To the design office,

We build case packing machines and sell them through dealers, mostly to food and household goods packers. Until now we have bought in the robot. We want one under our own name: a four-axis SCARA robot on a pedestal, with a vacuum gripper that packs a whole layer at once. We expect to sell 600 a year. It is a middle-priced machine, so cost matters, but a stopped line costs our customers more.

The packs are cartons of 53 x 82 x 124 mm and 250 g. Twelve arrive upright, four by three, at a pitch of 57 x 85.5 mm. They go into a case of 228 x 260 mm inside, whose rim stands 236 mm above its floor with the case's own flaps up. Packs must not swing on the way. We need six cases a minute.

Reach is 800 mm. The arm must carry 20 kg, gripper included, because dealers will fit heavier tools. Conveyors may lie anywhere up to 120° left or right of straight ahead. We need at least 350 mm of vertical travel with the gripper on. Nothing may rise above 1200 mm over the pedestal, where the guard's roof is. Robot and gripper together should stay under 65 kg.

The pedestal has four M12 threads on a 200 mm square and two 8 mm dowels, 200 mm apart, on its cross centreline. The cell supplies 230 V drives from a separate cabinet, air at 6 bar, and 0.6 bar of vacuum through a hose of 30 mm bore hung from above. On the forearm our dealers expect a 15-pole and a 9-pole D-sub socket, and unions for two 6 mm and two 4 mm air tubes.

It works indoors in a dry hall, in two shifts. If the power fails, the load must stay up. A dealer's fitter must be able to tension belts and change the cables on site.

Regards,
Head of product, packing machines

# The design

**What the layer and the case demand**

Twelve packs make a block of 224 x 253 mm, and the case is 228 x 260. That leaves 2 mm on each long side, so nothing that grips the packs from outside can go into the case with them. The layer weighs 3 kg. I allow 5 kg for the gripper, so daily work is 8 kg, but structure and brakes must take 20 kg at 800 mm.

Six cases a minute is 10 s a cycle. I budget 1.5 s for each of two swings, 2.8 s for four lift strokes and 1 s for the gripper, or 6.8 s in all.

**Splitting the 800 mm**

Two equal arms of 400 mm would do, but the elbow carries a motor, a reducer and the whole forearm. A kilogram there counts 0.16 kg m² about the shoulder at 400 mm and 0.12 at 350. I take 350 mm for the inner arm and 450 for the forearm.

For lift and roll I weigh a guided slide with a roll motor at its foot against a hollow ball screw spline with two rotary nuts. The slide puts a motor at the far end of the arm. The spline shaft lets both motors stand back in the forearm, 98 and 179 mm from the elbow, and air tubes can run down its 18 mm bore. It wins. Its price is coupling: when only the spline nut turns, the shaft screws through the ball nut, so the controller must turn both motors together.

**Torque and tilt**

Outstretched with 8 kg, I estimate 13 kg m² about the shoulder, and 4 more for the motor's rotor and the wave generator, which count 80² times. A 750 W motor of 2.39 N m through 80:1 at 75% gives 143 N m, or 8.4 rad/s². A 90° swing then takes 2 x √(1.57/8.4) = 0.86 s of my 1.5 s budget. The elbow gets 600 W and 50:1, which gives 72 N m.

Tilt decides the reducers. At rest with 20 kg, the shoulder bearing sees about 290 N m: 23 kg of load, shaft and nuts at 0.8 m, a 17 kg forearm at about 0.55 m and a 12 kg arm at about 0.15 m. The size 32 unit allows 580 N m in motion. At the elbow a size 25 unit would be lighter, but it allows only 258 N m, and the lift's 790 N peak at 0.45 m makes 355. So both joints use size 32. The same peak at 0.8 m is 632 N m, too much for the shoulder, so the controller must limit the lift's acceleration by payload.

**Lift and roll**

A 400 W motor drives the ball nut by a 22:45 belt. With a lead of 50 mm that is 24.4 mm a motor turn, or 2.04 m/s at 5000 rpm. The nut then makes 2444 rpm; on its 26.8 mm ball circle that is 65,500 of the 70,000 allowed. Rated force is 1.27 x 45/22 x 2π/0.05 x 0.85 = 278 N, against 207 N for 20 kg and the shaft. The motor's 2.5 N m brake holds 643 N.

Gripper and layer have about 0.08 kg m² about the shaft. A quarter turn in 0.3 s needs some 5.5 N m. A 150 W motor with a 10:1 gearhead and a 24:50 belt gives 8.5 N m and has its own brake. This belt pulls 630 N at peak, so it is 25 mm wide and is set with 700 N on the motor; the gearhead's shaft takes 800.

The nuts' seats are only 78 mm apart, and with the shaft down the gripper's deck hangs 514 mm under the lower one. Each newton sideways at the deck puts 6.6 N on the upper nut. I therefore seat that nut in a 10 mm aluminium bridge, dowelled to the forearm and screwed to both side walls, which closes the open tub to a box. The shaft itself remains soft: 80 N at the deck bends it about 1 mm over its free 464 mm. It must go down straight, never while swinging.

**Getting fifteen lines past two joints**

Lines through hollow joints would need larger reducers and an arm stripped for every cable change. I lead them up a cast bracket behind the shoulder, over a flexible steel conduit that arches from the shoulder axis to the elbow axis, and down into the forearm; only the conduit's own earth lead ends at its elbow ferrule. Its radius is 175 mm, and it allows 90. From end to end the lines twist 132 + 152 = 284° over 1.08 m, and they are rated for 360° a metre. The bracket costs some freedom: it stands about 8 mm from the arm's flank at 132°.

That gap makes real end stops necessary. A 25 mm steel pin with a urethane ring meets a steel block 0.4° past the shoulder's range; a second pin meets the inner arm's flank at the elbow. I estimate 180 J at the shoulder in a full-speed crash with 20 kg. The ring yields only about 2 mm before the pin's steel lip meets the block. Over that alone the force would average 90 kN, and pin and block hold 75 kN. So the ring must stand out further from the lip, to use more of the 5.6 mm left to the cable bracket, and the peak force must be worked out before release. This is still to be tested, and ring, pin and reducer are checked after any such blow.

**Holding packs that hang by their tops**

Each 40 mm cup seals on 34 mm, so 0.6 bar holds 54 N against a pack's 2.5 N. Lifting is easy, but a 124 mm carton on a rubber cup swings. Two flaps with foam pads press on the layer while it travels. They cannot enter the case, so two air cylinders of 50 mm stroke swing them 127° up before the descent. The lowest 245 mm of packs and gripper then pass the rim. Each cylinder hangs on the opposite flap's pivot, which saves two brackets. The cylinders' ends are the flaps' only stops, so their air cushions must be set with care.

**Making 600 a year**

Base, cable bracket, inner arm and forearm frame are sand cast in A356. Welded boxes would need more fitting, and die-casting tools of this size are hard to pay back at 600. Castings ask for draft, 2 to 3 mm of stock on seats, and cores that can be carried and emptied. The forearm cover and shoulder cap are moulded in ABS because their shapes are free and visible. Sheet parts are laser cut, and flanges, hub and swivels are turned. Motors, reducers, ball screw spline, belts, conduit, cylinders and cups are bought.

**Building and opening it**

The shoulder drive is built on its flange and lowered into the base. Arm, elbow gear, forearm frame and elbow motor follow, then both nuts and belts. The shaft goes in from below with slack belts. The motor plates slide 8 mm forward to free a belt and 2 mm back to tighten it. The harness is made up on the rear connector plate, tested on the bench and drawn in from the base. To reach belts, brake board or plugs, the fitter runs the shaft down and slides the cover 190 mm up the conduit. A new belt is a longer job, since both belts encircle the shaft.

**Against the brief**

- Reach 800 mm: met, 350 + 450.
- 20 kg: met for holding and lifting, with lift acceleration limited by payload; swinging it with the shaft down is to be tested.
- 120° each way: met, 132°. With the elbow folded past 120° the forearm can reach the cable bracket, and the gripper the base, so a work zone must keep them apart.
- 350 mm of travel: met. The stroke is 420 mm; the shaft stays 45 mm below the top while the flaps are up, which leaves 375.
- Case: the sizes fit on the drawing, with 2 mm each side and 245 mm against the 236 mm rim. Clean entry isn't shown: the errors of cartons, case, pick and robot, and the shaft's bending, must first be added up against those 2 mm. A deeper case needs a taller gripper.
- Packs must not swing: to be tested. In the descent only the cups hold them. On the way the pads touch just the six end packs; 4 mm gaps part these from the six inner ones, unless filled cartons bulge enough to meet. A way to close the gaps or hold the inner packs has to be found before release.
- Six cases a minute: to be tested; 6.8 s of motion in 10.
- 1200 mm: the shaft's top reaches 1006 mm, which leaves 194 for the loop of its two air tubes. The robot itself meets it; that loop is to be tested.
- 65 kg: estimated at 55, to be weighed.
- Pedestal, 230 V and air: met, with four 16 mm holes for M12 on a 200 mm square, two 8 mm dowel holes 200 mm apart on the cross centreline, 230 V motors and 6 bar cylinders.
- Vacuum hose from above: it fits the stub, but its run is to be tested. It hangs free only while the stub is ahead of the forearm or beside it; where the stub turns under the forearm, the hose must bend out and the shaft must stay 30 mm below its top.
- Sockets and unions on the forearm: met, with a 15-pole and a 9-pole D-sub, two 6 mm and two 4 mm unions, but this gripper uses both 4 mm lines; the 6 mm ones stay free.
- Load stays up: met for the shaft and whatever is fixed to it, since lift and roll have brakes. Missed for the packs: they hang on the cell's vacuum, and the gripper has no reservoir or check valve to hold it. Before the gripper's release the vacuum line must get a check valve, then a reservoir, then a valve that switches the cups to open air to drop the packs, and without power leaves them on the reservoir. The model doesn't have these three parts yet: the reservoir's volume, the bore of both valves and a place for all three have still to be worked out, from the air that twelve cups leak on real cartons. With the blower off it must have carried a full layer for as long as it takes to remove the packs by hand. While the release button is held, the shaft sinks.
- Dry hall: met with IP20; it must not be washed down.
- Two shifts: to be tested, above all the life of the twisting lines and the belts.
- Work on site: met for tensioning and cables.
- Stopped line: open until the time for a new belt is worked out.
- Cost: not costed; castings, moulds and bought units must be priced at 600 a year before release.

design.py (build123d, millimetres) builds the pieces and their assembly, and ends with product, the parts list, where each made piece names the folder of its shop programs. Its other words: bodies: what moves as one, the first standing still; joins: how the copies of a body hold; joints: a tree, each at 0 in the pose drawn; stops: copies that meet at the end of a range; loops: pins that close a linkage; couples: gears, screws, belts and cables; cables: drawn only; order: each copy with the way it comes from, and how far; show: about six seconds of the product at work; stands: false if it is held, hung or bolted down; mounted: what a wall, door or bench holds; bends: pressed aside as the other moves; edge: stands at a table's edge; yearly: how many are made in a year; spec: the ratings, loads, sizes and flows of such a product; drives: what moves each axis; tools: tool points with their payload; unit: two parts of one bought reducer or screw. Part 1 of 4:

FILE: design.py
"""Four-axis SCARA robot, 800 mm reach, 20 kg, with a vacuum gripper for case packing."""

from functools import cache
from math import acos, asin, atan2, cos, degrees, hypot, pi, radians, sin, sqrt, tan
from typing import NamedTuple

from build123d import *

# The cell round the robot (pedestal, conveyors, loading frame, controller, valves) is left out

UP, DOWN, AHEAD, BACK = (0, 0, 1), (0, 0, -1), (1, 0, 0), (-1, 0, 0)
LOW = (Align.CENTER, Align.CENTER, Align.MIN)
CUT = Mode.SUBTRACT
PITCH, FINE_PITCH = {3: 0.5, 4: 0.7, 5: 0.8, 6: 1, 8: 1.25}, 1
CLEAR = {3: 3.4, 4: 4.5, 5: 5.5, 6: 6.6, 8: 9}
FIT, WIDE_FIT = 0.03, 0.1  # come off every shaft and spigot that slides into a bore; the second in the castings' large registers
GEAR_FIT = 0.02  # comes off the spigots that centre a motor on its circular spline
LEAD_IN = 0.5
DRAFT, CORE_DRAFT, STOCK, PAD_STOCK, CAST_BLEND = 1, 1.5, 3, 2, 2.5  # of the sand castings


class Holes(NamedTuple):
    """A pattern of like holes: plain (through), flat (counterbore), sunk, tapped (blind), nut (tapped through) or reamed (blind)."""

    at: list
    way: tuple
    d: float
    depth: float
    kind: str = "plain"
    fine: bool = False

    def pitch(self):
        return FINE_PITCH if self.fine else PITCH.get(self.d, 0)

    def places(self, lift=0):
        out = -Vector(self.way)
        return [Plane(Vector(p) + out * lift, z_dir=out).location for p in self.at]

    def threads(self):
        return [thread(self.d, p, Vector(p) + Vector(self.way) * self.depth, pitch=self.pitch()) for p in self.at]


def holes(spots, z, way, d, depth, kind="plain", fine=False):
    return Holes([(x, y, z) for x, y in spots], way, d, depth, kind, fine)


def holes_in(plane, spots, d, depth, kind="plain"):
    return Holes([tuple(plane.from_local_coords(p)) for p in spots], tuple(-plane.z_dir), d, depth, kind)


def thread(d, start, end, male=False, pitch=None):
    return {"male": male, "d": d, "pitch": pitch or PITCH[d], "from": list(start), "to": list(end)}


def polar(r, angle, x=0):
    return x + r * cos(radians(angle)), r * sin(radians(angle))


def circle_of(d, count, first=0, x=0):
    return [polar(d / 2, first + 360 * k / count, x) for k in range(count)]


def both_sides(*spots):
    return [(x, side * y) for x, y in spots for side in (1, -1)]


def corners(x, y, middle=0):
    return both_sides((middle + x, y), (middle - x, y))


def broken(*points):
    """A turned section from (r, z) corners; a third number is the corner's chamfer."""
    out = []
    for k, (r, z, *edge) in enumerate(points):
        for other in (points[k - 1], points[(k + 1) % len(points)]) if edge else ():
            share = edge[0] / hypot(other[0] - r, other[1] - z)
            out.append((r + (other[0] - r) * share, z + (other[1] - z) * share))
        out += [] if edge else [(r, z)]
    return out


# ---------------------------------------------------------------- axes and pose
INNER_ARM, FOREARM = 350, 450
SHOULDER_POSE, ELBOW_POSE = 20, 43
SHOULDER_RANGE, ELBOW_RANGE, ROLL_RANGE = 132, 152, 360
STROKE, STROKE_LEFT_UP = 420, 34
LIFT_OVERRUN = 2  # the collars' buffers meet the nuts this far beyond each end of the stroke
ARM_Z, FOREARM_Z, DECK_Z = 355, 450, 322


# ---------------------------------------------------------------- bought drives
class Motor(NamedTuple):
    frame: float
    spigot: float
    circle: float
    screw: int
    shaft: float
    reach: float
    key: float
    stator: float
    rotor: float
    brake: float
    encoder: float
    plug: float


class Gear(NamedTuple):
    outer: float
    ring_circle: float
    spline: float
    spline_circle: float
    screw: int
    flex: float
    height: float
    ring: float
    seals: tuple
    motor_face: float
    ratio: int


SHOULDER_MOTOR = Motor(80, 70, 90, 5, 19, 35, 6, 105, 46, 0, 25, 49)
ELBOW_MOTOR = SHOULDER_MOTOR._replace(stator=95)
LIFT_MOTOR = Motor(60, 50, 70, 5, 14, 30, 5, 76, 32, 40, 22, 39)
ROLL_MOTOR = Motor(40, 30, 46, 4, 8, 22, 0, 68, 21, 30, 20, 36)
MOTOR_FLANGE, MOTOR_SHOULDER, PLUG = 8, 4, 16
SHOULDER_GEAR = Gear(142, 132, 110, 100, 5, 80, 42, 24, (86, 118), 16, 80)
ELBOW_GEAR = SHOULDER_GEAR._replace(motor_face=30, ratio=50)
SEAL_CORD, SEAL_GROOVE = 1.5, (2, 1.15)  # squeezed 23%
MOTOR_SEAL, OIL_SEAL = 74, (24, 38, 6)  # the O-ring round the spigot, and the lip seal on the shaft of the two large motors
GEARHEAD_SIZE, GEARHEAD_LENGTH, GEARHEAD_SPIGOT, GEARHEAD_RATIO, GEARHEAD_ADAPTER = 50, 50, 35, 10, 42
GEARHEAD_SHAFT, GEARHEAD_REACH, GEARHEAD_KEY = 12, 24.5, 4
GEARHEAD_TAPS = holes(circle_of(44, 4, 45), 0, DOWN, 4, 9, "nut")
WASHER_D, WASHER_T, END_PLAY = 24, 3, 0.5
WASHER_SECTION = broken((CLEAR[5] / 2, 0), (WASHER_D / 2, 0, LEAD_IN), (WASHER_D / 2, WASHER_T, LEAD_IN), (CLEAR[5] / 2, WASHER_T))


def motor_spots(motor):
    return circle_of(motor.circle, 4, 45)


def spline_spots(gear, x=0):
    return circle_of(gear.spline_circle, 16, 11.25, x)


def ring_spots(gear, x=0):
    return circle_of(gear.ring_circle, 12, 15, x)


def gear_holes(gear):
    return holes(spline_spots(gear), 0, UP, gear.screw, 12, "nut"), holes(ring_spots(gear), gear.height, DOWN, gear.screw, 13, "nut")


def plug_middle(motor, part):
    back = {"power": motor.stator - 12, "brake": motor.stator + motor.brake / 2, "encoder": motor.stator + motor.brake + motor.encoder / 2}[part]
    return Vector(motor.plug, motor.frame / 8 * (1 if part == "power" else -1), -back)


# ---------------------------------------------------------------- end stops
# Each is a steel pin, deep in its casting, with a urethane ring that is stretched on it and lies captive over its lip
STOP_PIN_D, STOP_PIN_L, STOP_LIP, STOP_LIP_T, STOP_PIN_THREAD = 25, 52, 28, 2.5, 15
STOP_PIN_HEAD_ROOM, STOP_OVERRUN = (14, 12), 0.4  # a ring touches so many degrees past the range
STOP_PIN_SCREW_Z = STOP_PIN_HEAD_ROOM[1] - STOP_LIP_T
STOP_PIN_SECTION = broken(
    (CLEAR[8] / 2, -STOP_LIP_T), (STOP_LIP / 2, -STOP_LIP_T, LEAD_IN), (STOP_LIP / 2, 0), ((STOP_PIN_D - FIT) / 2, 0), ((STOP_PIN_D - FIT) / 2, STOP_PIN_L, 1), (CLEAR[8] / 2, STOP_PIN_L))


class Buffer(NamedTuple):
    """The ring, as it is bought."""

    bore: float
    d: float
    h: float

    def seat(self):
        return STOP_PIN_L - self.h


# With 20 kg at full speed the shoulder's stop gets 180 J, as the forearm swings on: 32 kN over the 5.6 mm that are left to the cable bracket; pin and block hold 75 kN
# The elbow's gets 290 J: 18 kN over its ring's wall; pin and boss hold 35 kN. After such a crash ring, pin and reducer are checked
SHOULDER_BUFFER, ELBOW_BUFFER = Buffer(24, 32, 12), Buffer(24, 56, 22)
SHOULDER_PIN_X = 104

# ---------------------------------------------------------------- base
FOOT_FRONT, FOOT_REAR, FOOT_HALF, FOOT_T, FOOT_CORNER = -118, 141, 122, 30, 10
BASE_FRONT, BASE_REAR, BASE_HALF, BASE_TOP = -97, 135, 72, 338
BASE_CHAMFER, BASE_BLEND = 37, 5
BASE_WALL, BASE_ROOF, BASE_BORE, BASE_BORE_DEPTH = 11, 16, 124, 21
NOSE_HALF, NOSE_TOP, NOSE_FRONT = 37, 348, 138
NOSE_OUTLINE = [(125, 266), (160, 266), (196, 326), (196, NOSE_TOP), (125, NOSE_TOP)]
CABLE_WAY, CABLE_WAY_X = 32, 169
NOSE_PASSAGE = [(110, 283), (163, 283), (185, 321), (185, NOSE_TOP), (151, NOSE_TOP), (151, 335), (138, 322), (110, 322)]
FOOT_HOLES = holes(corners(100, 100), 0, UP, 16, FOOT_T)
FOOT_SEATS = holes(corners(100, 100), FOOT_T + 1, DOWN, 25, 2, "flat")
FOOT_DOWELS = holes(both_sides((0, 100)), 0, UP, 8, 12, "reamed")
FLOOR_FRONT, FLOOR_REAR, FLOOR_W, FLOOR_CORNER, FLOOR_T, FLOOR_RECESS = -95, 132, 152, 10, 2, 5  # the floor plate
FLOOR_SPOTS = both_sides((-60, 69), (105, 69))
FLOOR_TAPS = holes(FLOOR_SPOTS, FLOOR_RECESS, UP, 4, 10, "tapped")
FLANGE_SPOTS = both_sides(*[polar(78, angle) for angle in (15, 45, 135, 165)])
STOP_SPAN, STOP_W, STOP_H, STOP_SUNK = 20, 20, 26, 10  # the blocks are let into the base's top, whose walls take the blow
STOP_SPOTS, STOP_Y, STOP_Z = [(-STOP_SPAN / 2, 0), (STOP_SPAN / 2, 0)], BASE_HALF - STOP_W / 2, BASE_TOP - STOP_SUNK
STOP_HOLES, STOP_SEATS = holes(STOP_SPOTS, STOP_H, DOWN, CLEAR[8], STOP_H), holes(STOP_SPOTS, STOP_H, DOWN, 14, 8.5, "flat")
STOP_MET = polar(SHOULDER_PIN_X, 180 - SHOULDER_RANGE - STOP_OVERRUN)
STOP_X = round(STOP_MET[0] + sqrt(((SHOULDER_BUFFER.d + STOP_W) / 2) ** 2 - (STOP_MET[1] - STOP_Y) ** 2) + STOP_SPAN / 2, 1)
BASE_STOPS, STOP_PAD = both_sides((STOP_X, STOP_Y)), (80, 50, 298)  # the pad under each block: its front, its inner side and its underside
BRACKET_SPOTS = corners(14, 21.5, CABLE_WAY_X + 1)
BASE_TAPS = holes(FLANGE_SPOTS, BASE_TOP, DOWN, 6, 14, "tapped")
BASE_STOP_TAPS = holes([(x + dx, y) for x, y in BASE_STOPS for dx, _ in STOP_SPOTS], STOP_Z, DOWN, 8, 20, "tapped")
NOSE_TAPS = holes(BRACKET_SPOTS, NOSE_TOP, DOWN, 5, 12, "tapped")


class Socket(NamedTuple):
    at: tuple
    flange: float
    span: float
    d: float
    poles: int


# The connector plate lies in a recess of the rear wall
PLATE_FACE = Plane((BASE_REAR, 0, 168), x_dir=(0, 1, 0), z_dir=AHEAD)
PLATE_W, PLATE_H, PLATE_T, PLATE_CORNER = 116, 176, 3, 8
PLATE_WINDOW = (88, 148)
PLATE_SPOTS = corners(51, 79)
PLATE_TAPS = holes_in(PLATE_FACE.offset(-PLATE_T), PLATE_SPOTS, 4, BASE_WALL, "nut")
ROUND_SOCKETS = POWER_SOCKET, SIGNAL_SOCKET = Socket((-20, -50), 50.8, 39.7, 44.5, 22), Socket((26, -42), 31, 24.6, 25.4, 26)  # MIL-DTL-5015 shell 28, MIL-DTL-26482 shell 16
PLATE_UNIONS = [(x, -16) for x in (-33, -11, 11, 33)]
DSUB_SPAN, DSUB_H, DSUB_SHORT, DSUB_FLANGE = {15: 33.3, 9: 25}, 10.7, 5.8, 1  # D-sub shells A and E
PLATE_DSUBS = {15: (-20, 12), 9: (22, 12)}
PANEL_THREAD = 12
BOARD_W, BOARD_H, BOARD_T, BOARD_CORNER = 76, 44, 1.6, 2  # both boards
BOARD_SPOTS, BOARD_HOLE = corners(34, 18), 3.2
STANDOFF_D, STANDOFF_L = 4.2, 10
EARTH_Z, EARTH_BOSS, EARTH_STUD_L, EARTH_LEAF = 55, (18, 2), 12, 0.8  # the earth bolt in the rear wall, the studs, and their washers and terminals
EARTH_TAP = Holes([(BASE_REAR, 0, EARTH_Z)], BACK, 4, BASE_WALL + EARTH_BOSS[1], "nut")
EARTH_FACE = Plane((BASE_REAR - EARTH_TAP.depth, 0, EARTH_Z), x_dir=UP, z_dir=BACK)
PLATE_EARTH = holes([(12, -67)], 0, DOWN, 4, PLATE_T)
BATTERY_BOARD_Y, CELL_Y = 48, 7
CELL_PEG, CELL_PEG_SPOTS = 2.6, [(-23.2, CELL_Y + 6), (23.2, CELL_Y - 6)]  # of the AA holder Keystone 2460

# Shoulder flange, with the motor below and the circular spline above
SHOULDER_FLANGE_D, SHOULDER_FLANGE_FLATS, SHOULDER_FLANGE_T = 172, 140, 14
SPIGOT_H, SEAT_DEPTH, HUB_WAY = 4, 2, 46
SHOULDER_SEAT = SHOULDER_FLANGE_T - SEAT_DEPTH
SHOULDER_FLANGE_SECTION = broken(
    (HUB_WAY / 2, 0), (SHOULDER_MOTOR.spigot / 2, 0), (SHOULDER_MOTOR.spigot / 2, -SPIGOT_H, LEAD_IN), ((BASE_BORE - WIDE_FIT) / 2, -SPIGOT_H, LEAD_IN),
    ((BASE_BORE - WIDE_FIT) / 2, 0), (SHOULDER_FLANGE_D / 2, 0, LEAD_IN), (SHOULDER_FLANGE_D / 2, SHOULDER_FLANGE_T, LEAD_IN),
    (SHOULDER_GEAR.spline / 2, SHOULDER_FLANGE_T, LEAD_IN), (SHOULDER_GEAR.spline / 2, SHOULDER_SEAT), (HUB_WAY / 2, SHOULDER_SEAT))
SHOULDER_FLANGE_TOP = [holes(FLANGE_SPOTS, SHOULDER_FLANGE_T, DOWN, CLEAR[6], SHOULDER_FLANGE_T), holes(FLANGE_SPOTS, SHOULDER_FLANGE_T, DOWN, 11, 6.5, "flat")]
SHOULDER_FLANGE_UNDER = [
    holes(spline_spots(SHOULDER_GEAR), -SPIGOT_H, UP, CLEAR[5], SPIGOT_H + SHOULDER_SEAT),
    holes(spline_spots(SHOULDER_GEAR), -SPIGOT_H, UP, 9.5, 5.5, "flat"),
    holes(motor_spots(SHOULDER_MOTOR), -SPIGOT_H, UP, 5, 10, "tapped")]

# ---------------------------------------------------------------- cable bracket and conduit
BRACKET_HALF, BRACKET_WALL, BRACKET_FOOT, BRACKET_EDGE = 35, 7, 10, 4
BRACKET_TOP, BRACKET_SOFFIT, BRACKET_FRONT, BRACKET_BACK, BRACKET_LEAN = 621, 563, 144, 196, 36
BRACKET_TIP, BRACKET_CHIN, BRACKET_CROWN, BRACKET_THROAT = -41, -23, 56, 44
BRACKET_BEND, BRACKET_INNER_BEND = 50, 24
BRACKET_KNEE = BRACKET_TOP - (BRACKET_BACK - BRACKET_CROWN) * tan(radians(BRACKET_LEAN))
BRACKET_CROOK = BRACKET_SOFFIT - (BRACKET_FRONT - BRACKET_THROAT) * tan(radians(BRACKET_LEAN))
LID_T, LID_START, LID_END = 2, 22, NOSE_TOP + BRACKET_FOOT + 1  # closes the bracket's back
LID_SLOPE = Plane((BRACKET_CROWN, 0, BRACKET_TOP), x_dir=AHEAD, z_dir=UP).rotated((0, BRACKET_LEAN, 0))
LID_BACK = Plane((BRACKET_BACK, 0, 0), x_dir=UP, z_dir=AHEAD)
LID_SCREW_Y = BRACKET_HALF - 3.5
LID_SPOTS = [(LID_SLOPE, both_sides((LID_START + 10, LID_SCREW_Y))), (LID_BACK, both_sides((475, LID_SCREW_Y), (LID_END + 12, LID_SCREW_Y)))]
LID_HOLES = [holes_in(face, spots, CLEAR[3], LID_T) for face, spots in LID_SPOTS]
LID_TAPS = [holes_in(face.offset(-LID_T), spots, 3, 8, "tapped") for face, spots in LID_SPOTS]
BRACKET_FOOT_HOLES = holes(BRACKET_SPOTS, NOSE_TOP, UP, CLEAR[5], BRACKET_FOOT)
CONDUIT_D, CONDUIT_WALL, CONDUIT_SPRING = 35, 1.5, 748  # flexible, so that it takes up what the two swivels stand off their axes
HARNESS_D, BUSH_L, BUSH_FLANGE, BUSH_FLANGE_T, BUSH_SEAT = 29, 16, 34.8, 2, 36  # the harness is tied in a bush at each end of the length that twists


class Circlip(NamedTuple):
    """DIN 471: the groove's diameter and width, and the ring's thickness, back and lugs."""

    groove: float
    width: float
    t: float
    back: float
    lug: float


# A ferrule is crimped on each end of the conduit, and a cap nut clamps its flange on a sleeve, which turns in a flanged plain bush over a circlip
SWIVEL_CLIP, SWIVEL_PLAY = Circlip(33, 1.6, 1.5, 3.9, 5.6), 0.3
JOURNAL_D, JOURNAL_FIT, SLEEVE_BORE, SOCKET_D, SOCKET_DEPTH = 35, 0.08, 30, 37.2, 14
SWIVEL_BUSH_D, SWIVEL_BUSH_L, SWIVEL_BUSH_FLANGE, SWIVEL_ROOM, SWIVEL_SPIGOT = 39, 12, 47, 48, 52
SWIVEL_FLANGE_D, SWIVEL_FLANGE_T, SWIVEL_HEX = 69, 5, 55
SLEEVE_TAIL, SLEEVE_TOP, SLEEVE_COLLAR_D, SLEEVE_COLLAR_T, SLEEVE_FLATS = -16.5, 17, 53, 5, 50  # z from the collar's underside; a spanner holds the flats while the nut is tightened
SLEEVE_CLIP_Z = -SWIVEL_BUSH_L - SWIVEL_PLAY - SWIVEL_CLIP.width
GLAND_THREAD, GLAND_PITCH, GLAND_RELIEF, GLAND_NUT_Z = 45, 1.5, (42.6, 2.5), SLEEVE_COLLAR_T + 0.5  # relief: diameter, width
FERRULE_D, FERRULE_FLANGE, FERRULE_FLANGE_T, FERRULE_IN, FERRULE_OUT, FERRULE_END = 37, 42.5, 2, 13, 8, 1  # z from the flange's seat
SLEEVE_SECTION = broken(
    (SLEEVE_BORE / 2, SLEEVE_TAIL, 1), ((JOURNAL_D - JOURNAL_FIT) / 2, SLEEVE_TAIL, LEAD_IN), ((JOURNAL_D - JOURNAL_FIT) / 2, 0), (SLEEVE_COLLAR_D / 2, 0, LEAD_IN),
    (SLEEVE_COLLAR_D / 2, SLEEVE_COLLAR_T, LEAD_IN), (GLAND_THREAD / 2, SLEEVE_COLLAR_T), (GLAND_THREAD / 2, SLEEVE_TOP, 1),
    (SOCKET_D / 2, SLEEVE_TOP, LEAD_IN), (SOCKET_D / 2, SLEEVE_TOP - SOCKET_DEPTH), (SLEEVE_BORE / 2, SLEEVE_TOP - SOCKET_DEPTH, LEAD_IN))


class Swivel(NamedTuple):
    """Heights of the housing's top and of the cap nut's, from the swivel's seat; the nut's diameter and flutes."""

    housing: float
    top: float
    d: float
    flutes: int

    def collar(self):
        return self.housing + BUSH_FLANGE_T

    def bore(self):
        shoulder = self.collar() - SWIVEL_BUSH_L
        return [(SWIVEL_BUSH_D / 2, self.housing, LEAD_IN), (SWIVEL_BUSH_D / 2, shoulder), (SWIVEL_ROOM / 2, shoulder)]


SHOULDER_SWIVEL, ELBOW_SWIVEL = Swivel(20, 47, 56, 0), Swivel(18, 50, 53, 6)
FLUTE_D, FLUTE_DEPTH = 8, 1
SHOULDER_SWIVEL_SPOTS, ELBOW_SWIVEL_SPOTS = circle_of(62.5, 4, 45), both_sides(polar(SWIVEL_HEX / 2, 60), polar(SWIVEL_HEX / 2, 120))
SHOULDER_SWIVEL_HOLES = holes(SHOULDER_SWIVEL_SPOTS, SWIVEL_FLANGE_T, DOWN, CLEAR[3], SWIVEL_FLANGE_T)
ELBOW_SWIVEL_TAPS = holes(ELBOW_SWIVEL_SPOTS, 0, UP, 4, 10, "tapped")
BRACKET_TOP_TAPS = holes(SHOULDER_SWIVEL_SPOTS, BRACKET_TOP, DOWN, 3, 7, "tapped")
SHOULDER_SWIVEL_SECTION = broken(
    (SWIVEL_ROOM / 2, -SEAT_DEPTH, LEAD_IN), ((SWIVEL_SPIGOT - FIT) / 2, -SEAT_DEPTH, LEAD_IN), ((SWIVEL_SPIGOT - FIT) / 2, 0), (SWIVEL_FLANGE_D / 2, 0, LEAD_IN),
    (SWIVEL_FLANGE_D / 2, SWIVEL_FLANGE_T, LEAD_IN), (SHOULDER_SWIVEL.d / 2, SWIVEL_FLANGE_T), (SHOULDER_SWIVEL.d / 2, SHOULDER_SWIVEL.housing, LEAD_IN), *SHOULDER_SWIVEL.bore())
ELBOW_SWIVEL_SECTION = broken((SWIVEL_ROOM / 2, 0, LEAD_IN), (32, 0), (32, ELBOW_SWIVEL.housing), *ELBOW_SWIVEL.bore())


# ---------------------------------------------------------------- inner arm: x from the shoulder, z from its underside
ARM_REAR, ARM_FRONT, ARM_HALF, ARM_H, ARM_EDGE = -86, 428, 78, 88, 4
ARM_REAR_CORNER, ARM_FRONT_CORNER = 12, 24
ARM_TOP_POCKET = (94, 208, 124, 22, 34)  # from, to, width, depth, corner
ARM_UNDER_POCKETS = [(114, 208, 132, 56, 14), (218, 268, 132, 74, 14)]
ARM_PIN_BOSS = 48  # round the stop pin
ARM_SHOULDER_SEAT = BASE_TOP + SHOULDER_SEAT + SHOULDER_GEAR.height - ARM_Z
ARM_WEB, ARM_ROOM_D, ARM_PILOT = 14, 144, 8  # at both reducers
ARM_ELBOW_SEAT = FOREARM_Z + SEAT_DEPTH - ELBOW_GEAR.height - ARM_Z
CAP_REAR, CAP_FRONT, CAP_HALF, CAP_T, CAP_CORNER = -81, 80, 72, 3, 8
DOME_D, DOME_TOP_D, DOME_H = 130, 76, 14
CAP_SPOTS, ELBOW_CAP_SPOTS = corners(64, 52), corners(60, 58, INNER_ARM)
ELBOW_CAP_SIZE, ELBOW_CAP_CORNER = (150, 150), 21
ARM_PLUG_SPOTS = [*both_sides((236, 56)), (228, 0)]  # tapped holes for the user's cable clips, closed by screws
ARM_TOP_HOLES = [
    holes(CAP_SPOTS, ARM_H, DOWN, 4, 10, "tapped"), holes(ARM_PLUG_SPOTS, ARM_H, DOWN, 4, 8, "tapped"),
    holes(ring_spots(ELBOW_GEAR, INNER_ARM), ARM_ELBOW_SEAT, DOWN, CLEAR[5], ARM_WEB)]
ARM_UNDER_HOLES = [
    holes(ring_spots(SHOULDER_GEAR), ARM_SHOULDER_SEAT, UP, CLEAR[5], ARM_WEB),
    holes(ELBOW_CAP_SPOTS, 0, UP, 4, 10, "tapped"), holes([(SHOULDER_PIN_X, 0)], SHOULDER_BUFFER.seat(), UP, 8, STOP_PIN_THREAD, "tapped")]

# ---------------------------------------------------------------- forearm: x from the elbow, z from its underside
FRAME_H, FRAME_NOSE, FRAME_WAIST, FRAME_TAIL, FRAME_EDGE = 85, 60, (40, 77), (-71, 55), 4
FRAME_WALL, FRAME_FLOOR, FRAME_PAD, FRAME_PADS = 6, 8, 14, ((-100, 66, 200), (372, 410, 54), (FOREARM - 44, 600, 200))  # pads: from, to, width
# The elbow's ring meets the inner arm's flank; its pin stands in a boss between the runs of the roll belt, on a thicker floor
ARM_FLANK = ARM_HALF - (ARM_H - ARM_EDGE + STOCK) * tan(radians(DRAFT))
ELBOW_PIN_X = round((ARM_FLANK + ELBOW_BUFFER.d / 2) / sin(radians(ELBOW_RANGE + STOP_OVERRUN)))
PIN_BOSS_D, PIN_BOSS_H, PIN_FLOOR = 40, 44, (190, 270, 11.5)
ELBOW_SEAT, ELBOW_BORE, ELBOW_FLANGE_D, ELBOW_FLANGE_T = FRAME_PAD - SEAT_DEPTH, 82, 116, 20  # the bore lets the wave generator through
ELBOW_SPIGOT_H, ELBOW_BED = 6, ELBOW_FLANGE_D + 1  # the flange is centred in the bore that is cut together with the reducer's seat
ELBOW_FLANGE_SPOTS = [polar(ELBOW_GEAR.spline_circle / 2, angle) for angle in (67.5, 112.5, 180, 247.5, 292.5)]  # between the reducer's screws; the flange fits one way only
HARNESS_REAR_SPOTS = both_sides((-53, 14))
ELBOW_FLANGE_SECTION = broken(
    (HUB_WAY / 2, -ELBOW_SPIGOT_H), ((ELBOW_BORE - GEAR_FIT) / 2, -ELBOW_SPIGOT_H, 1), ((ELBOW_BORE - GEAR_FIT) / 2, 0), (ELBOW_FLANGE_D / 2, 0, LEAD_IN),
    (ELBOW_FLANGE_D / 2, ELBOW_FLANGE_T, LEAD_IN), (ELBOW_MOTOR.spigot / 2, ELBOW_FLANGE_T, LEAD_IN),
    (ELBOW_MOTOR.spigot / 2, ELBOW_FLANGE_T - SPIGOT_H), (HUB_WAY / 2, ELBOW_FLANGE_T - SPIGOT_H))
ELBOW_FLANGE_HOLES = [
    holes(ELBOW_FLANGE_SPOTS, ELBOW_FLANGE_T, DOWN, CLEAR[5], ELBOW_FLANGE_T), holes(ELBOW_FLANGE_SPOTS, ELBOW_FLANGE_T, DOWN, 9.5, 9, "flat"),
    holes(motor_spots(ELBOW_MOTOR), ELBOW_FLANGE_T, DOWN, 5, 10, "tapped"), holes(HARNESS_REAR_SPOTS, ELBOW_FLANGE_T, DOWN, 4, 10, "tapped")]
ELBOW_FLANGE_SEAL = 84
ELBOW_HEAD_ROOM = holes(spline_spots(ELBOW_GEAR), 0, UP, 9.5, 5.6, "flat")

# Belt drives, 5 mm pitch
BELT_PITCH, BELT_LINE, BELT_BACK = 5, 0.57, 1.7
GROOVE_R, GROOVE_DEPTH, GROOVE_FLARE, GROOVE_LIP = 1.6, 2.16, 6, 0.48  # HTD 5M, ISO 13050
LIFT_TEETH, LIFT_BELT, LIFT_BELT_Z, LIFT_BELT_W = (22, 45), 710, 50, 15  # 220 N of pull at the peak torque
ROLL_TEETH, ROLL_BELT, ROLL_BELT_Z, ROLL_BELT_W = (24, 50), 890, 15.5, 25  # 630 N of pull at the peak torque


def tip_radius(teeth):
    return teeth * BELT_PITCH / (2 * pi) - BELT_LINE


def belt_span(teeth, length):
    half = (length - sum(teeth) * BELT_PITCH / 2) / 4
    return half + sqrt(half**2 - ((teeth[1] - teeth[0]) * BELT_PITCH / pi) ** 2 / 8)


LIFT_X, ROLL_X = FOREARM - belt_span(LIFT_TEETH, LIFT_BELT), FOREARM - belt_span(ROLL_TEETH, ROLL_BELT)
MOTOR_PLATE_T, MOTOR_PLATE_W, MOTOR_PLATE_CORNER, LUG_W = 5, 110, 5, 14
SLACK_TRAVEL, TAKE_UP = 8, 2  # a plate slides forward until its belt's teeth are out of mesh, and back to tension it
LIFT_PLATE_Z, LIFT_PLATE_L, LIFT_SLOTS = 70, 76, corners(22, 46)
ROLL_PLATE_Z, ROLL_PLATE_L, ROLL_SLOTS = 43, 68, corners(18, 46)
LIFT_PLATE_TAPS = holes(motor_spots(LIFT_MOTOR), MOTOR_PLATE_T, DOWN, 5, MOTOR_PLATE_T, "nut")
ROLL_PLATE_HOLES = holes([p[:2] for p in GEARHEAD_TAPS.at], 0, UP, CLEAR[4], MOTOR_PLATE_T, "sunk")
ROLL_PLATE_WAY, ROLL_PLATE_SEAT = 26, 3.3
SUNK_HEAD = 9.1

# Ball screw spline with its two rotary nuts
SHAFT_D, SHAFT_BORE, SHAFT_L, SHAFT_LEAD, SHAFT_STARTS, SHAFT_END_Z = 25, 18, 640, 50, 4, 8
BALL_TRACK, SHAFT_PLAIN, SHAFT_FLAT = (13.4, 2), 40, 1
NUT_D, NUT_RING_D, NUT_FLANGE_D, NUT_FLANGE_T, NUT_PILOT, NUT_RING_REST = 42, 58, 75, 7, 10, 15
NUT_RING_SPOTS, NUT_SPOTS = circle_of(66, 6, 30), circle_of(34, 6, 30)
SPLINE_NUT_FACE, SPLINE_NUT_END, BALL_NUT_FACE, BALL_NUT_END = 17, 50, 14, 36  # from the flange's seat
PULLEY_BORE, ROLL_PULLEY_W, LIFT_PULLEY_W, ROLL_PULLEY_WEB = 26.5, 27, 19, 12
PULLEY_REGISTER = [(PULLEY_BORE / 2, SEAT_DEPTH), (NUT_D / 2, SEAT_DEPTH), (NUT_D / 2, 0, LEAD_IN)]


def pulley_rim(teeth, width):
    """The turned section stands just outside the teeth, and only chamfers their ends."""
    return [(tip_radius(teeth) + 0.3, z, 1.1) for z in (0, width)]


ROLL_PULLEY_SECTION = broken(*PULLEY_REGISTER, *pulley_rim(ROLL_TEETH[1], ROLL_PULLEY_W), (30, ROLL_PULLEY_W, LEAD_IN), (30, ROLL_PULLEY_WEB), (PULLEY_BORE / 2, ROLL_PULLEY_WEB))
LIFT_PULLEY_SECTION = broken(*PULLEY_REGISTER, *pulley_rim(LIFT_TEETH[1], LIFT_PULLEY_W), (PULLEY_BORE / 2, LIFT_PULLEY_W))
ROLL_PULLEY_HOLES = holes(NUT_SPOTS, ROLL_PULLEY_WEB, DOWN, CLEAR[4], ROLL_PULLEY_WEB - SEAT_DEPTH)
LIFT_PULLEY_HOLES = holes(NUT_SPOTS, LIFT_PULLEY_W, DOWN, CLEAR[4], LIFT_PULLEY_W - SEAT_DEPTH)
COLLAR_D, COLLAR_H, COLLAR_BUFFER, SLIT, CLAMP_X = 42, 10, 4, 1.5, 16.5
SHAFT_CLIP, COLLAR_TOP = Circlip(23.9, 1.3, 1.2, 3, 4.4), SHAFT_L - 4  # the upper collar lies against a circlip, the lower one against the tool hub
COLLAR_SECTION = broken((SHAFT_D / 2, 0, LEAD_IN), (COLLAR_D / 2, 0, LEAD_IN), (COLLAR_D / 2, COLLAR_H, LEAD_IN), (SHAFT_D / 2, COLLAR_H, LEAD_IN))


def clamp_holes(x, z, screw, head, seat, outside):
    """Head room, clearance hole and thread of a screw across a slit that runs along +x."""
    way = (0, -1, 0)
    return [Holes([(x, outside, z)], way, head, outside - seat, "flat"), Holes([(x, seat, z)], way, CLEAR[screw], seat, "flat"), Holes([(x, 0, z)], way, screw, outside, "nut")]


COLLAR_HOLES = clamp_holes(CLAMP_X, COLLAR_H / 2, 4, 8, 4, 18)

# The nut bridge stands on a horseshoe wall round the pulleys; its tail is screwed on lugs of both side walls, and closes the frame to a box
BRIDGE_Z, BRIDGE_T, BRIDGE_R, BRIDGE_TAIL = 68, 10, 53, -222
BRIDGE_WAIST = (-76, 40)  # it passes the cover's lugs: rear end, half width
BRIDGE_LUGS = both_sides(*[(x, 47) for x in (-212, -152, -92)])
HORSESHOE_BACK, BRIDGE_BED, MOTOR_BED = 18, 2 * BRIDGE_R + 1, MOTOR_PLATE_W + 1
PULLEY_ROOM, PULLEY_ROOM_REAR, PULLEY_FLOOR = 87, 396, 12  # milled together with the nut's seat: 3 under the pulley, 2.5 round the belt; raw faces keep 4 away
BRIDGE_SPOTS, BRIDGE_DOWEL_SPOTS = both_sides(polar(48, 40), polar(48, 100)) + BRIDGE_LUGS, both_sides(polar(48, 70))
BRIDGE_DOWEL, DOWEL_SLOT = 4, 1.5  # the second dowel lies in a short slot
HARNESS_FRONT_SPOTS = both_sides((378, 22))
BRIDGE_HOLES = [
    holes(BRIDGE_SPOTS, BRIDGE_T, DOWN, CLEAR[4], BRIDGE_T), holes(BRIDGE_DOWEL_SPOTS[:1], BRIDGE_T, DOWN, BRIDGE_DOWEL, BRIDGE_T, "dowel"),
    holes(NUT_RING_SPOTS + [(x - FOREARM, y) for x, y in HARNESS_FRONT_SPOTS], BRIDGE_T, DOWN, 4, BRIDGE_T, "nut")]
COVER_SPOTS = both_sides((392, 54), (-44, 52))


def moved(spots, x):
    return [(u + x, v) for u, v in spots]


# Four screws hold the casting on its fixture while it is milled, with their heads in cast recesses; the holes stay open as drains
FIXTURE_SPOTS, FIXTURE_RECESS = both_sides((54, 44), (385, 15)), (16, 5)
FIXTURE_HOLES = holes(FIXTURE_SPOTS, FIXTURE_RECESS[1], UP, CLEAR[6], FRAME_PAD - FIXTURE_RECESS[1])
FRAME_TOP_HOLES = [
    holes(COVER_SPOTS, FRAME_H, DOWN, 4, 10, "tapped"),
    holes(moved(LIFT_SLOTS, LIFT_X), LIFT_PLATE_Z, DOWN, 4, 12, "tapped"), holes(moved(ROLL_SLOTS, ROLL_X), ROLL_PLATE_Z, DOWN, 4, 12, "tapped"),
    holes(moved(BRIDGE_SPOTS, FOREARM), BRIDGE_Z, DOWN, 4, 12, "tapped"), holes(moved(BRIDGE_DOWEL_SPOTS, FOREARM), BRIDGE_Z, DOWN, BRIDGE_DOWEL, 9, "reamed")]
FRAME_UNDER_HOLES = [
    holes(spline_spots(ELBOW_GEAR), SEAT_DEPTH, UP, CLEAR[5], ELBOW_SEAT - SEAT_DEPTH), holes(ELBOW_FLANGE_SPOTS, SEAT_DEPTH, UP, 5, ELBOW_SEAT - SEAT_DEPTH, "nut"),
    holes([(ELBOW_PIN_X, 0)], ELBOW_BUFFER.seat(), UP, 8, PIN_BOSS_H - ELBOW_BUFFER.seat(), "nut"), holes(moved(NUT_RING_SPOTS, FOREARM), 0, UP, 4, PULLEY_FLOOR, "nut")]

# Cover: z from its rim
COVER_H, COVER_INSET, COVER_WALL, COVER_DRAFT, COVER_EDGE = 175, 3.5, 3, 1.5, 8
CREASE_X, SLOPE = 110, 15
COVER_SLOPE = Plane((CREASE_X, 0, COVER_H), x_dir=AHEAD, z_dir=UP).rotated((0, SLOPE, 0))
SLOPE_REAR, SLOPE_NOSE, SHOULDER_FLARE = (-230, 73), (346, 37), (0.55, 0.8)
NECK_D, NECK_BORE, NECK_TOP, NECK_CONE = 54, 48, 102, (41, 56, 93)  # the bore clears the collar by 3 and keeps a finger out; cone: radius at its foot, from, to
NECK_BLEND = 7
SCALLOP_W, SCALLOP_IN, SCALLOP_CORNER = 20, 5.5, 7
WINDOW_U, WINDOW_L, WINDOW_W, PANEL_DEPTH = 165, 130, 62, 7
LAMP_X, LAMP_D = 72, 24
COVER_TOP_SPOTS, COVER_STANDOFF = both_sides((-28, 28)), (7.1, 8)

# Harness bracket and user panel
HARNESS_T, HARNESS_W, HARNESS_TOP, HARNESS_LEGS, HARNESS_FEET = 3, 76, 255, (-42.5, 363), (-61, 386)
PANEL_FACE = Plane(COVER_SLOPE.from_local_coords((WINDOW_U, 0, -PANEL_DEPTH)) + Vector(0, 0, FRAME_H), x_dir=COVER_SLOPE.x_dir, z_dir=COVER_SLOPE.z_dir)
PANEL_L, PANEL_T, PANEL_SPOTS = 162, 3, corners(75, 28)
PANEL_DSUBS, PANEL_UNIONS, PANEL_BUTTON = {15: (-40, -14), 9: (-42, 14)}, [(0, -11), (0, 12), (22, -11), (22, 12)], (48, -11)
HARNESS_WINDOW = (WINDOW_L, 56)
# The panel's two sockets have short leads that end in connectors under the bracket; these pass the sockets' windows, and the harness plugs into them
CONNECTOR_FACE, CONNECTOR_L, CONNECTOR_T, CONNECTOR_EAR = PANEL_FACE.offset(-PANEL_T - HARNESS_T), 28, 8, (8, 2)
CONNECTOR_W, CONNECTOR_SPOTS = {15: 18, 9: 12}, {15: (-134, -27), 9: (-134, 27)}
CONNECTOR_TAPS = holes_in(CONNECTOR_FACE.offset(HARNESS_T), CONNECTOR_SPOTS.values(), 3, HARNESS_T, "nut")
BRAKE_BOARD_FACE = Plane((HARNESS_LEGS[1] - HARNESS_T / 2, 0, 123), x_dir=UP, z_dir=BACK)


def harness_line():
    """The middle line of the bent strip, from the rear foot to the front one."""
    half, on_slope = HARNESS_T / 2, PANEL_FACE.offset(-PANEL_T - HARNESS_T / 2).origin
    rear, top, front, fall = ELBOW_SEAT + ELBOW_FLANGE_T + half, HARNESS_TOP - half, BRIDGE_Z + BRIDGE_T + half, tan(radians(SLOPE))
    return [(HARNESS_FEET[0], rear), (HARNESS_LEGS[0], rear), (HARNESS_LEGS[0], top), (on_slope.X - (top - on_slope.Z) / fall, top),
            (HARNESS_LEGS[1], on_slope.Z - (HARNESS_LEGS[1] - on_slope.X) * fall), (HARNESS_LEGS[1], front), (HARNESS_FEET[1], front)]


HARNESS_FOOT_HOLES = [holes(HARNESS_REAR_SPOTS, ELBOW_SEAT + ELBOW_FLANGE_T + HARNESS_T, DOWN, CLEAR[4], HARNESS_T), holes(HARNESS_FRONT_SPOTS, BRIDGE_Z + BRIDGE_T + HARNESS_T, DOWN, CLEAR[4], HARNESS_T)]
HARNESS_SWIVEL_HOLES = holes(ELBOW_SWIVEL_SPOTS, HARNESS_TOP - HARNESS_T, UP, CLEAR[4], HARNESS_T)
HARNESS_WAY = holes([(0, 0)], HARNESS_TOP, DOWN, CABLE_WAY, HARNESS_T)
HARNESS_LAMP_HOLE = holes([(LAMP_X, 0)], HARNESS_TOP, DOWN, PANEL_THREAD + 0.5, HARNESS_T)
HARNESS_TAPS = holes_in(PANEL_FACE.offset(-PANEL_T), PANEL_SPOTS, 3, HARNESS_T, "nut")
HARNESS_EARTH = Holes([(HARNESS_LEGS[0] - HARNESS_T / 2, 0, 185)], AHEAD, 4, HARNESS_T)
HARNESS_STANDOFFS = [holes_in(BRAKE_BOARD_FACE, BOARD_SPOTS, STANDOFF_D, HARNESS_T), holes(COVER_TOP_SPOTS, HARNESS_TOP, DOWN, COVER_STANDOFF[0], HARNESS_T)]

# ---------------------------------------------------------------- gripper: z from the top of the vacuum box
BOX_L, BOX_W, BOX_H, BOX_CORNER = 224, 256, 30, 3
BOX_WALL, BOX_DECK, BOX_BOSS, BOX_POCKET_CORNER = 14, 11, (84, 16), 12
BOX_SEAL_CORD, BOX_SEAL_INSET, BOX_GROOVE = 2, 10.5, (3, 1.5)  # an O-ring inside the screws, squeezed 25%
CUP_PLATE_T, CUP_D, CUP_H, CUP_THREAD = 6, 40, 10, 10
PACK_PITCH, PACK_H, PACK_GAP, PACK_EDGE = (57, 85.5), 124, 4, 3
PACK_SPOTS = [((i - 1.5) * PACK_PITCH[0], (j - 1) * PACK_PITCH[1]) for i in range(4) for j in range(3)]
CUP_PLATE_SPOTS = [*corners(BOX_L / 2 - 5, 43), *corners(57, BOX_W / 2 - 5), *corners(BOX_L / 2 - 5, BOX_W / 2 - 12)]
STUB_AT, STUB_D, STUB_H, STUB_SEAT, STUB_BORE = (20, -99), 30, 46, 28, 25
STUB_SECTION = broken((STUB_BORE / 2, -BOX_DECK), ((STUB_SEAT - 0.06) / 2, -BOX_DECK, LEAD_IN), ((STUB_SEAT - 0.06) / 2, 0), (STUB_D / 2, 0), (STUB_D / 2, STUB_H, 1), (STUB_BORE / 2, STUB_H))
HUB_D, HUB_FLANGE_T, HUB_BOSS, HUB_H, HUB_SPIGOT, HUB_CIRCLE = 80, 10, 48, 28, 40, 63  # the gripper's own hub, on the robot's bare shaft end
HUB_PIN_ANGLE, HUB_PIN, HUB_PIN_L, HUB_PIN_IN, HUB_PIN_FIT = 180, 6, 16, 8, 0.02  # sets the box to the hub, one way only
HUB_SPOTS = circle_of(HUB_CIRCLE, 4, 45)
HUB_TURN = 90  # of the hub's slit, from the box's x
HUB_SLOT, HUB_SLOT_TOP = 14, 6  # lets the air tubes out
HUB_SECTION = broken(
    (SHAFT_BORE / 2, -SEAT_DEPTH), ((HUB_SPIGOT - FIT) / 2, -SEAT_DEPTH, LEAD_IN), ((HUB_SPIGOT - FIT) / 2, 0), (HUB_D / 2, 0, LEAD_IN), (HUB_D / 2, HUB_FLANGE_T, LEAD_IN),
    (HUB_BOSS / 2, HUB_FLANGE_T), (HUB_BOSS / 2, HUB_H, LEAD_IN), (SHAFT_D / 2, HUB_H, LEAD_IN), (SHAFT_D / 2, SHAFT_END_Z), (SHAFT_BORE / 2, SHAFT_END_Z))
HUB_HOLES = holes(HUB_SPOTS, HUB_FLANGE_T, DOWN, CLEAR[6], HUB_FLANGE_T)
HUB_PIN_SPOT = polar(HUB_CIRCLE / 2, HUB_PIN_ANGLE)
HUB_CLAMP_Z = 19
HUB_CLAMP_HOLES = clamp_holes(17.5, HUB_CLAMP_Z, 6, 12, 8, 22)
HUB_SET_HOLE = Holes([(-HUB_BOSS / 2, 0, HUB_CLAMP_Z)], AHEAD, 5, (HUB_BOSS - SHAFT_D) / 2 + 1, "nut")
PIVOT_X, PIVOT_Z, PIVOT_PIN = 96, 22, 6
PIVOT_SHOULDER, PIVOT_GAP, FLAP_BUSH_L = 12, 0.15, 10  # ISO 7379 screw; arms and eyes have end play on its shoulder, and the bush lies inside its arm
BLOCK_FOOT, BLOCK_FOOT_T, BLOCK_W, BLOCK_T, BLOCK_SPAN = 32, 7, 14, 14, 24
BLOCK_HOLES = holes([(-BLOCK_SPAN / 2, 0), (BLOCK_SPAN / 2, 0)], BLOCK_FOOT_T, DOWN, CLEAR[4], BLOCK_FOOT_T)
BLOCK_TAP = Holes([(0, BLOCK_T / 2, PIVOT_Z)], (0, -1, 0), 5, BLOCK_T, "nut")
FLAP_ARM_T, FLAP_ARM_Y, FLAP_BUSH, FLAP_EYE, HORN_R, HORN_ANGLE, HORN_EYE = PIVOT_SHOULDER - 2 * PIVOT_GAP, 40, 8, 9, 28, 77, 7
FLAP_T, FLAP_SEAT, FLAP_FROM, FLAP_KNEE, FLAP_BEND, FLAP_L = 2, 11, 10, 47, 60, 85
FLAP_POSES = (12, 32)
FLAP_HALF, FLAP_WING, FLAP_WING_FROM, FLAP_SLOTS, FLAP_SLOT = 68, 110, 28, (6, 38), (56, 38, 6)  # slots: count, pitch; slot: along, length, width
FLAP_NOTCH = (17, FLAP_ARM_Y - 2)  # round the horn of the driven arm
FLAP_SCREW_X = (23, 36)
PAD_L, PAD_W, PAD_T = 170, 20, 8  # foam that the shut flap presses 3 into the packs
FLAP_ARM_TAPS = Holes([(x, FLAP_SEAT, FLAP_ARM_T / 2) for x in FLAP_SCREW_X], (0, -1, 0), 4, 7, "tapped")
FLAP_HOLES = holes(both_sides(*[(x, FLAP_ARM_Y + FLAP_ARM_T / 2) for x in FLAP_SCREW_X]), FLAP_SEAT + FLAP_T, DOWN, CLEAR[4], FLAP_T)
FLAP_FACE = Plane((FLAP_KNEE, 0, FLAP_SEAT + FLAP_T / 2), x_dir=AHEAD, z_dir=UP).rotated((0, FLAP_BEND, 0))
# Each cylinder hangs on the other flap's pivot, and swings its own from the packs up over the deck; the lower 245 of packs and gripper then fit a case of 228 x 260
CYLINDER_BORE, CYLINDER_D, CYLINDER_STROKE = 16, 20, 50  # ISO 6432, with its rod eye
CYLINDER_L, CYLINDER_PORTS, LONG_PIVOT = 116 + CYLINDER_STROKE, (26, 53 + CYLINDER_STROKE), 25
HORNS = [polar(HORN_R, HORN_ANGLE - pose, PIVOT_X) for pose in FLAP_POSES]
CYLINDER_X, CYLINDER_Y = -PIVOT_X, FLAP_ARM_Y + 1.5 * FLAP_ARM_T + PIVOT_GAP
BLOCK_SPOTS = corners(PIVOT_X, FLAP_ARM_Y - PIVOT_GAP - BLOCK_T / 2)
TEE_X, TEE_D, TEE_LEG, TEE_SCREW = 68, 9, 17, (-8, 8)  # one tee shuts both flaps, the other opens them
TEE_SPOTS = [(side * (TEE_X + TEE_SCREW[0]), side * TEE_SCREW[1]) for side in (1, -1)]
BOX_TOP_HOLES = [  # all blind, so that the chamber is tight
    holes(HUB_SPOTS, 0, DOWN, 6, 10, "tapped"), holes([(x + dx, y) for x, y in BLOCK_SPOTS for dx, _, _ in BLOCK_HOLES.at], 0, DOWN, 4, 6, "tapped"), holes(TEE_SPOTS, 0, DOWN, 3, 6, "tapped")]
BOX_PIN_HOLE = holes([polar(HUB_CIRCLE / 2, HUB_PIN_ANGLE + HUB_TURN)], 0, DOWN, HUB_PIN, HUB_PIN_IN + 1, "reamed")
BOX_RIM_TAPS = holes(CUP_PLATE_SPOTS, -BOX_H, UP, 4, 9, "tapped")
CUP_PLATE_HOLES = [holes(CUP_PLATE_SPOTS, 0, UP, CLEAR[4], CUP_PLATE_T), holes(PACK_SPOTS, 0, UP, CUP_THREAD, CUP_PLATE_T, "nut", fine=True)]


# ================================================================ features
def outline(points, rounds=None):
    """A sketch through points; rounds gives the radius at some of them, by their number."""
    with BuildSketch() as sketch:
        with BuildLine():
            Polyline(*points, close=True)
        make_face()
        for k, radius in (rounds or {}).items():
            fillet(sketch.vertices().sort_by_distance((*points[k], 0))[0], radius)
    face = sketch.face()
    return Sketch([face if face.normal_at().Z > 0 else -face])


def oblong(x0, x1, width, corner):
    return outline([(x0, -width / 2), (x1, -width / 2), (x1, width / 2), (x0, width / 2)], dict.fromkeys(range(4), corner))


def turned(section, at=(0, 0), mode=Mode.ADD):
    revolve(Pos(*at) * (Plane.XZ * outline(section)), Axis((*at, 0), UP), mode=mode)


def disc(d, z0, z1, at=((0, 0),), mode=Mode.ADD):
    with Locations(*[(x, y, z0) for x, y in at]):
        Cylinder(d / 2, z1 - z0, align=LOW, mode=mode)


def block(x0, x1, width, z0, z1, y=0, mode=Mode.ADD):
    with Locations(((x0 + x1) / 2, y, z0)):
        Box(x1 - x0, width, z1 - z0, align=LOW, mode=mode)


def raised(sketch, z0, z1, taper=0, mode=Mode.ADD):
    """Extrudes a sketch that lies at z0 toward z1; it narrows by taper on the way."""
    face = (Pos(0, 0, z0) * sketch).face()
    extrude(face if z1 > z0 else -face, abs(z1 - z0), taper=taper, mode=mode)

def across(sketch, half, taper=0, mode=Mode.ADD):
    """Extrudes a side view to both sides of y = 0."""
    extrude(Plane.XZ * sketch, half, both=True, taper=taper, mode=mode)


def seat(d, mouth, floor, x=0, y=0):
    """A round register with a lead-in."""
    way = 1 if floor > mouth else -1
    turned([(0, mouth), (d / 2 + LEAD_IN, mouth), (d / 2, mouth + way * LEAD_IN), (d / 2, floor), (0, floor)], (x, y), CUT)


def seal_groove(bore, face, way):
    """An O-ring's groove, sunk from a face upward (1) or downward (-1)."""
    middle, half, floor = (bore + SEAL_CORD) / 2, SEAL_GROOVE[0] / 2, face + way * SEAL_GROOVE[1]
    turned([(middle - half, face), (middle + half, face), (middle + half, floor), (middle - half, floor)], mode=CUT)


def drilled_depth(pattern):
    return pattern.depth + {"tapped": 3 * pattern.pitch(), "reamed": 1}[pattern.kind]


def core_d(pattern):
    return pattern.d - {"tapped": pattern.pitch(), "nut": pattern.pitch(), "reamed": 0.2, "dowel": 0.2}.get(pattern.kind, 0)


def hole_shape(pattern):
    r, depth = pattern.d / 2, pattern.depth
    section = [(0, 0), (r, 0), (r, -depth), (0, -depth)]
    if pattern.kind in ("tapped", "reamed"):
        core, bottom = core_d(pattern) / 2, drilled_depth(pattern)
        section[3:] = [(core, -depth), (core, -bottom), (0, -bottom - core / tan(radians(59)))]
    if pattern.kind == "sunk":
        section[1:2] = [(SUNK_HEAD / 2, 0), (r, r - SUNK_HEAD / 2)]
    with BuildPart() as hole:
        turned(section)
    return hole.part


def drill(*patterns):
    for pattern in patterns:
        shape = hole_shape(pattern)
        with Locations(*pattern.places()):
            add(shape, mode=CUT)


def strip(line, thickness, radius):
    """The side view of bent sheet, round its middle line."""
    with BuildSketch() as sketch:
        with BuildLine():
            FilletPolyline(*line, radius=radius + thickness / 2)
        trace(line_width=thickness)
    return sketch.sketch


def wedge(nose_x, nose_r, *points):
    """A round nose with straight flanks that run back through points, on both sides."""
    x, y = points[0]
    tip = polar(nose_r, degrees(atan2(y, x - nose_x) - acos(nose_r / hypot(nose_x - x, y))), nose_x)
    with BuildSketch() as sketch:
        with BuildLine():
            Polyline(tip, *points, *[(u, -v) for u, v in points[::-1]], (tip[0], -tip[1]))
            ThreePointArc((tip[0], -tip[1]), (nose_x + nose_r, 0), tip)
        make_face()
    return sketch.sketch


def edges_at(part, z):
    return [e for e in part.edges() if abs(e.bounding_box().min.Z - z) < 0.01 and e.bounding_box().size.Z < 0.01]


def creases(part, convex):
    """The sharp outside or inside edges."""
    found = []
    for edge in part.edges():
        faces, middle = [face for face in part.faces() if edge in face.edges()], edge @ 0.5
        a, b = faces[0].normal_at(middle), faces[-1].normal_at(middle)
        if a.get_angle(b) > 15 and part.is_inside(middle + (a - b).normalized() * 0.3) != convex:
            found.append(edge)
    return found


# ================================================================ base
def column_plan(inset=0):
    lean, front, half, rear = tan(radians(DRAFT)), BASE_FRONT + inset, BASE_HALF - inset, BASE_REAR - inset
    cheek = BASE_CHAMFER - 0.6 * inset
    side = [(rear, 0), (rear - half * lean, half), (front + cheek, half), (front + (half - cheek) * lean, half - cheek), (front, 0)]
    return outline(side + [(x, -y) for x, y in side[3:0:-1]], dict.fromkeys((1, 2, 3, 5, 6, 7), 6))


def ridged(half, bottom, top):
    """An end view whose top and bottom fall away from y = 0 by the draft; their heights hold at the sides."""
    rise = half * tan(radians(DRAFT))
    return Plane.YZ * outline([(half, bottom), (half, top), (0, top + rise), (-half, top), (-half, bottom), (0, bottom - rise)])


def base_outside():
    """The casting's skin, parted at y = 0; stock lies under the foot and on both tops."""
    lean = FOOT_HALF * tan(radians(DRAFT))
    with BuildPart() as skin:
        side = [(FOOT_REAR, 0), (FOOT_REAR - lean, FOOT_HALF), (FOOT_FRONT + lean, FOOT_HALF), (FOOT_FRONT, 0)]
        raised(outline(side + [(x, -y) for x, y in side[2:0:-1]], dict.fromkeys((1, 2, 4, 5), FOOT_CORNER)), -2 * STOCK, 2 * FOOT_T)
        extrude(ridged(FOOT_HALF + 1, -STOCK, FOOT_T), 150, both=True, mode=Mode.INTERSECT)
        with BuildPart():
            raised(column_plan(), 0, NOSE_TOP)
            extrude(ridged(BASE_HALF + 1, STOCK, BASE_TOP + STOCK), 150, both=True, mode=Mode.INTERSECT)
        fillet(creases(skin.part, False), BASE_BLEND)
        across(outline([(x, z + STOCK * (z == NOSE_TOP)) for x, z in NOSE_OUTLINE], {1: 10, 2: 20}), NOSE_HALF, DRAFT)
        fillet([edge for edge in creases(skin.part, False) if edge.center().X > BASE_REAR - 2 and edge.center().Z < BASE_TOP], CAST_BLEND)
    return skin.part


def stop_pad(side):
    front, inner, under = STOP_PAD
    with BuildPart() as pad:
        block(front, BASE_REAR, BASE_HALF - inner, under, BASE_TOP, side * (BASE_HALF + inner) / 2)
        fillet(pad.edges(), 3)
    return pad.part


def stop_pocket(side):
    """It is open to the base's side."""
    half = (STOP_SPAN + STOP_W + WIDE_FIT) / 2
    return Pos(0, side * (STOP_Y + STOP_W / 2)) * oblong(STOP_X - half, STOP_X + half, 2 * STOP_W + WIDE_FIT, STOP_W / 2)


def base_core(prints=2 * STOCK):
    """The room in the base, open below, above, at the connector plate's recess and through the nose."""
    with BuildPart() as room:
        raised(column_plan(BASE_WALL), -prints, BASE_TOP - BASE_ROOF)
        for side in (1, -1):
            add(stop_pad(side), mode=CUT)
        fillet([edge for edge in creases(room.part, True) if edge.center().Z > 0], CAST_BLEND)
        disc(BASE_BORE - 2 * STOCK, BASE_TOP - BASE_ROOF, BASE_TOP + prints)
        extrude(PLATE_FACE.offset(-BASE_WALL - 4) * oblong(-PLATE_WINDOW[0] / 2, PLATE_WINDOW[0] / 2, PLATE_WINDOW[1], 6), BASE_WALL + 4)
        extrude(PLATE_FACE.offset(-PLATE_T) * oblong(-PLATE_W / 2 - 1, PLATE_W / 2 + 1, PLATE_H + 2, PLATE_CORNER + 1), PLATE_T + prints / 2)
        extrude(EARTH_FACE * round_plan(EARTH_BOSS[0]), -EARTH_TAP.depth, mode=CUT)
        with BuildPart() as passage:
            across(outline([(x, z + prints * (z == NOSE_TOP)) for x, z in NOSE_PASSAGE], {1: 8, 2: 8, 5: 8, 6: 8}), CABLE_WAY / 2)
            fillet([edge for edge in passage.edges() if edge.bounding_box().size.Y < 0.01], 2)
    return room.part


def floor_outline(grow=0):
    return oblong(FLOOR_FRONT - grow, FLOOR_REAR + grow, FLOOR_W + 2 * grow, FLOOR_CORNER + grow)


@cache
def make_base():
    with BuildPart() as base:
        add(base_outside())
        add(base_core(), mode=CUT)
        block(-200, 200, 300, 0, NOSE_TOP, mode=Mode.INTERSECT)
        block(FOOT_FRONT, NOSE_FRONT, 300, BASE_TOP, NOSE_TOP, mode=CUT)
        seat(BASE_BORE, BASE_TOP, BASE_TOP - BASE_BORE_DEPTH)
        raised(floor_outline(1), 0, FLOOR_RECESS, mode=CUT)
        for side in (1, -1):
            raised(stop_pocket(side), STOP_Z, BASE_TOP, mode=CUT)
        drill(FOOT_HOLES, FOOT_SEATS, FOOT_DOWELS, FLOOR_TAPS, BASE_TAPS, BASE_STOP_TAPS, NOSE_TAPS, PLATE_TAPS, EARTH_TAP)
    return base.part


def floor_plate_blank():
    with BuildSketch() as blank:
        add(floor_outline())
        pierce(CLEAR[4], FLOOR_SPOTS)
    return blank.sketch


@cache
def make_floor_plate():
    with BuildPart() as plate:
        extrude(floor_plate_blank(), FLOOR_T, dir=UP)
    return plate.part


def dsub_spots(pins, at=(0, 0)):
    return [(at[0] + side * DSUB_SPAN[pins] / 2, at[1]) for side in (-1, 1)]


def dsub_windows(dsubs):
    for pins, at in dsubs.items():
        with Locations(at):
            RectangleRounded(DSUB_SPAN[pins] - DSUB_SHORT + 0.6, DSUB_H + 0.6, 2, mode=CUT)


ROUND_SOCKET_SCREWS = [(s.at[0] + dx, s.at[1] + dy) for s in ROUND_SOCKETS for dx, dy in corners(s.span / 2, s.span / 2)]
PLATE_DSUB_SCREWS = [spot for pins, at in PLATE_DSUBS.items() for spot in dsub_spots(pins, at)]
PANEL_DSUB_SCREWS = [spot for pins, at in PANEL_DSUBS.items() for spot in dsub_spots(pins, at)]
CONNECTOR_PLATE_TAPS = holes(ROUND_SOCKET_SCREWS + PLATE_DSUB_SCREWS, 0, DOWN, 3, PLATE_T, "nut")
PLATE_STANDOFFS = holes([(x, y + BATTERY_BOARD_Y) for x, y in BOARD_SPOTS], 0, DOWN, STANDOFF_D, PLATE_T)
PANEL_TAPS = holes(PANEL_DSUB_SCREWS, 0, DOWN, 3, PANEL_T, "nut")


def pierce(d, spots):
    with Locations(*spots):
        Circle(d / 2, mode=CUT)
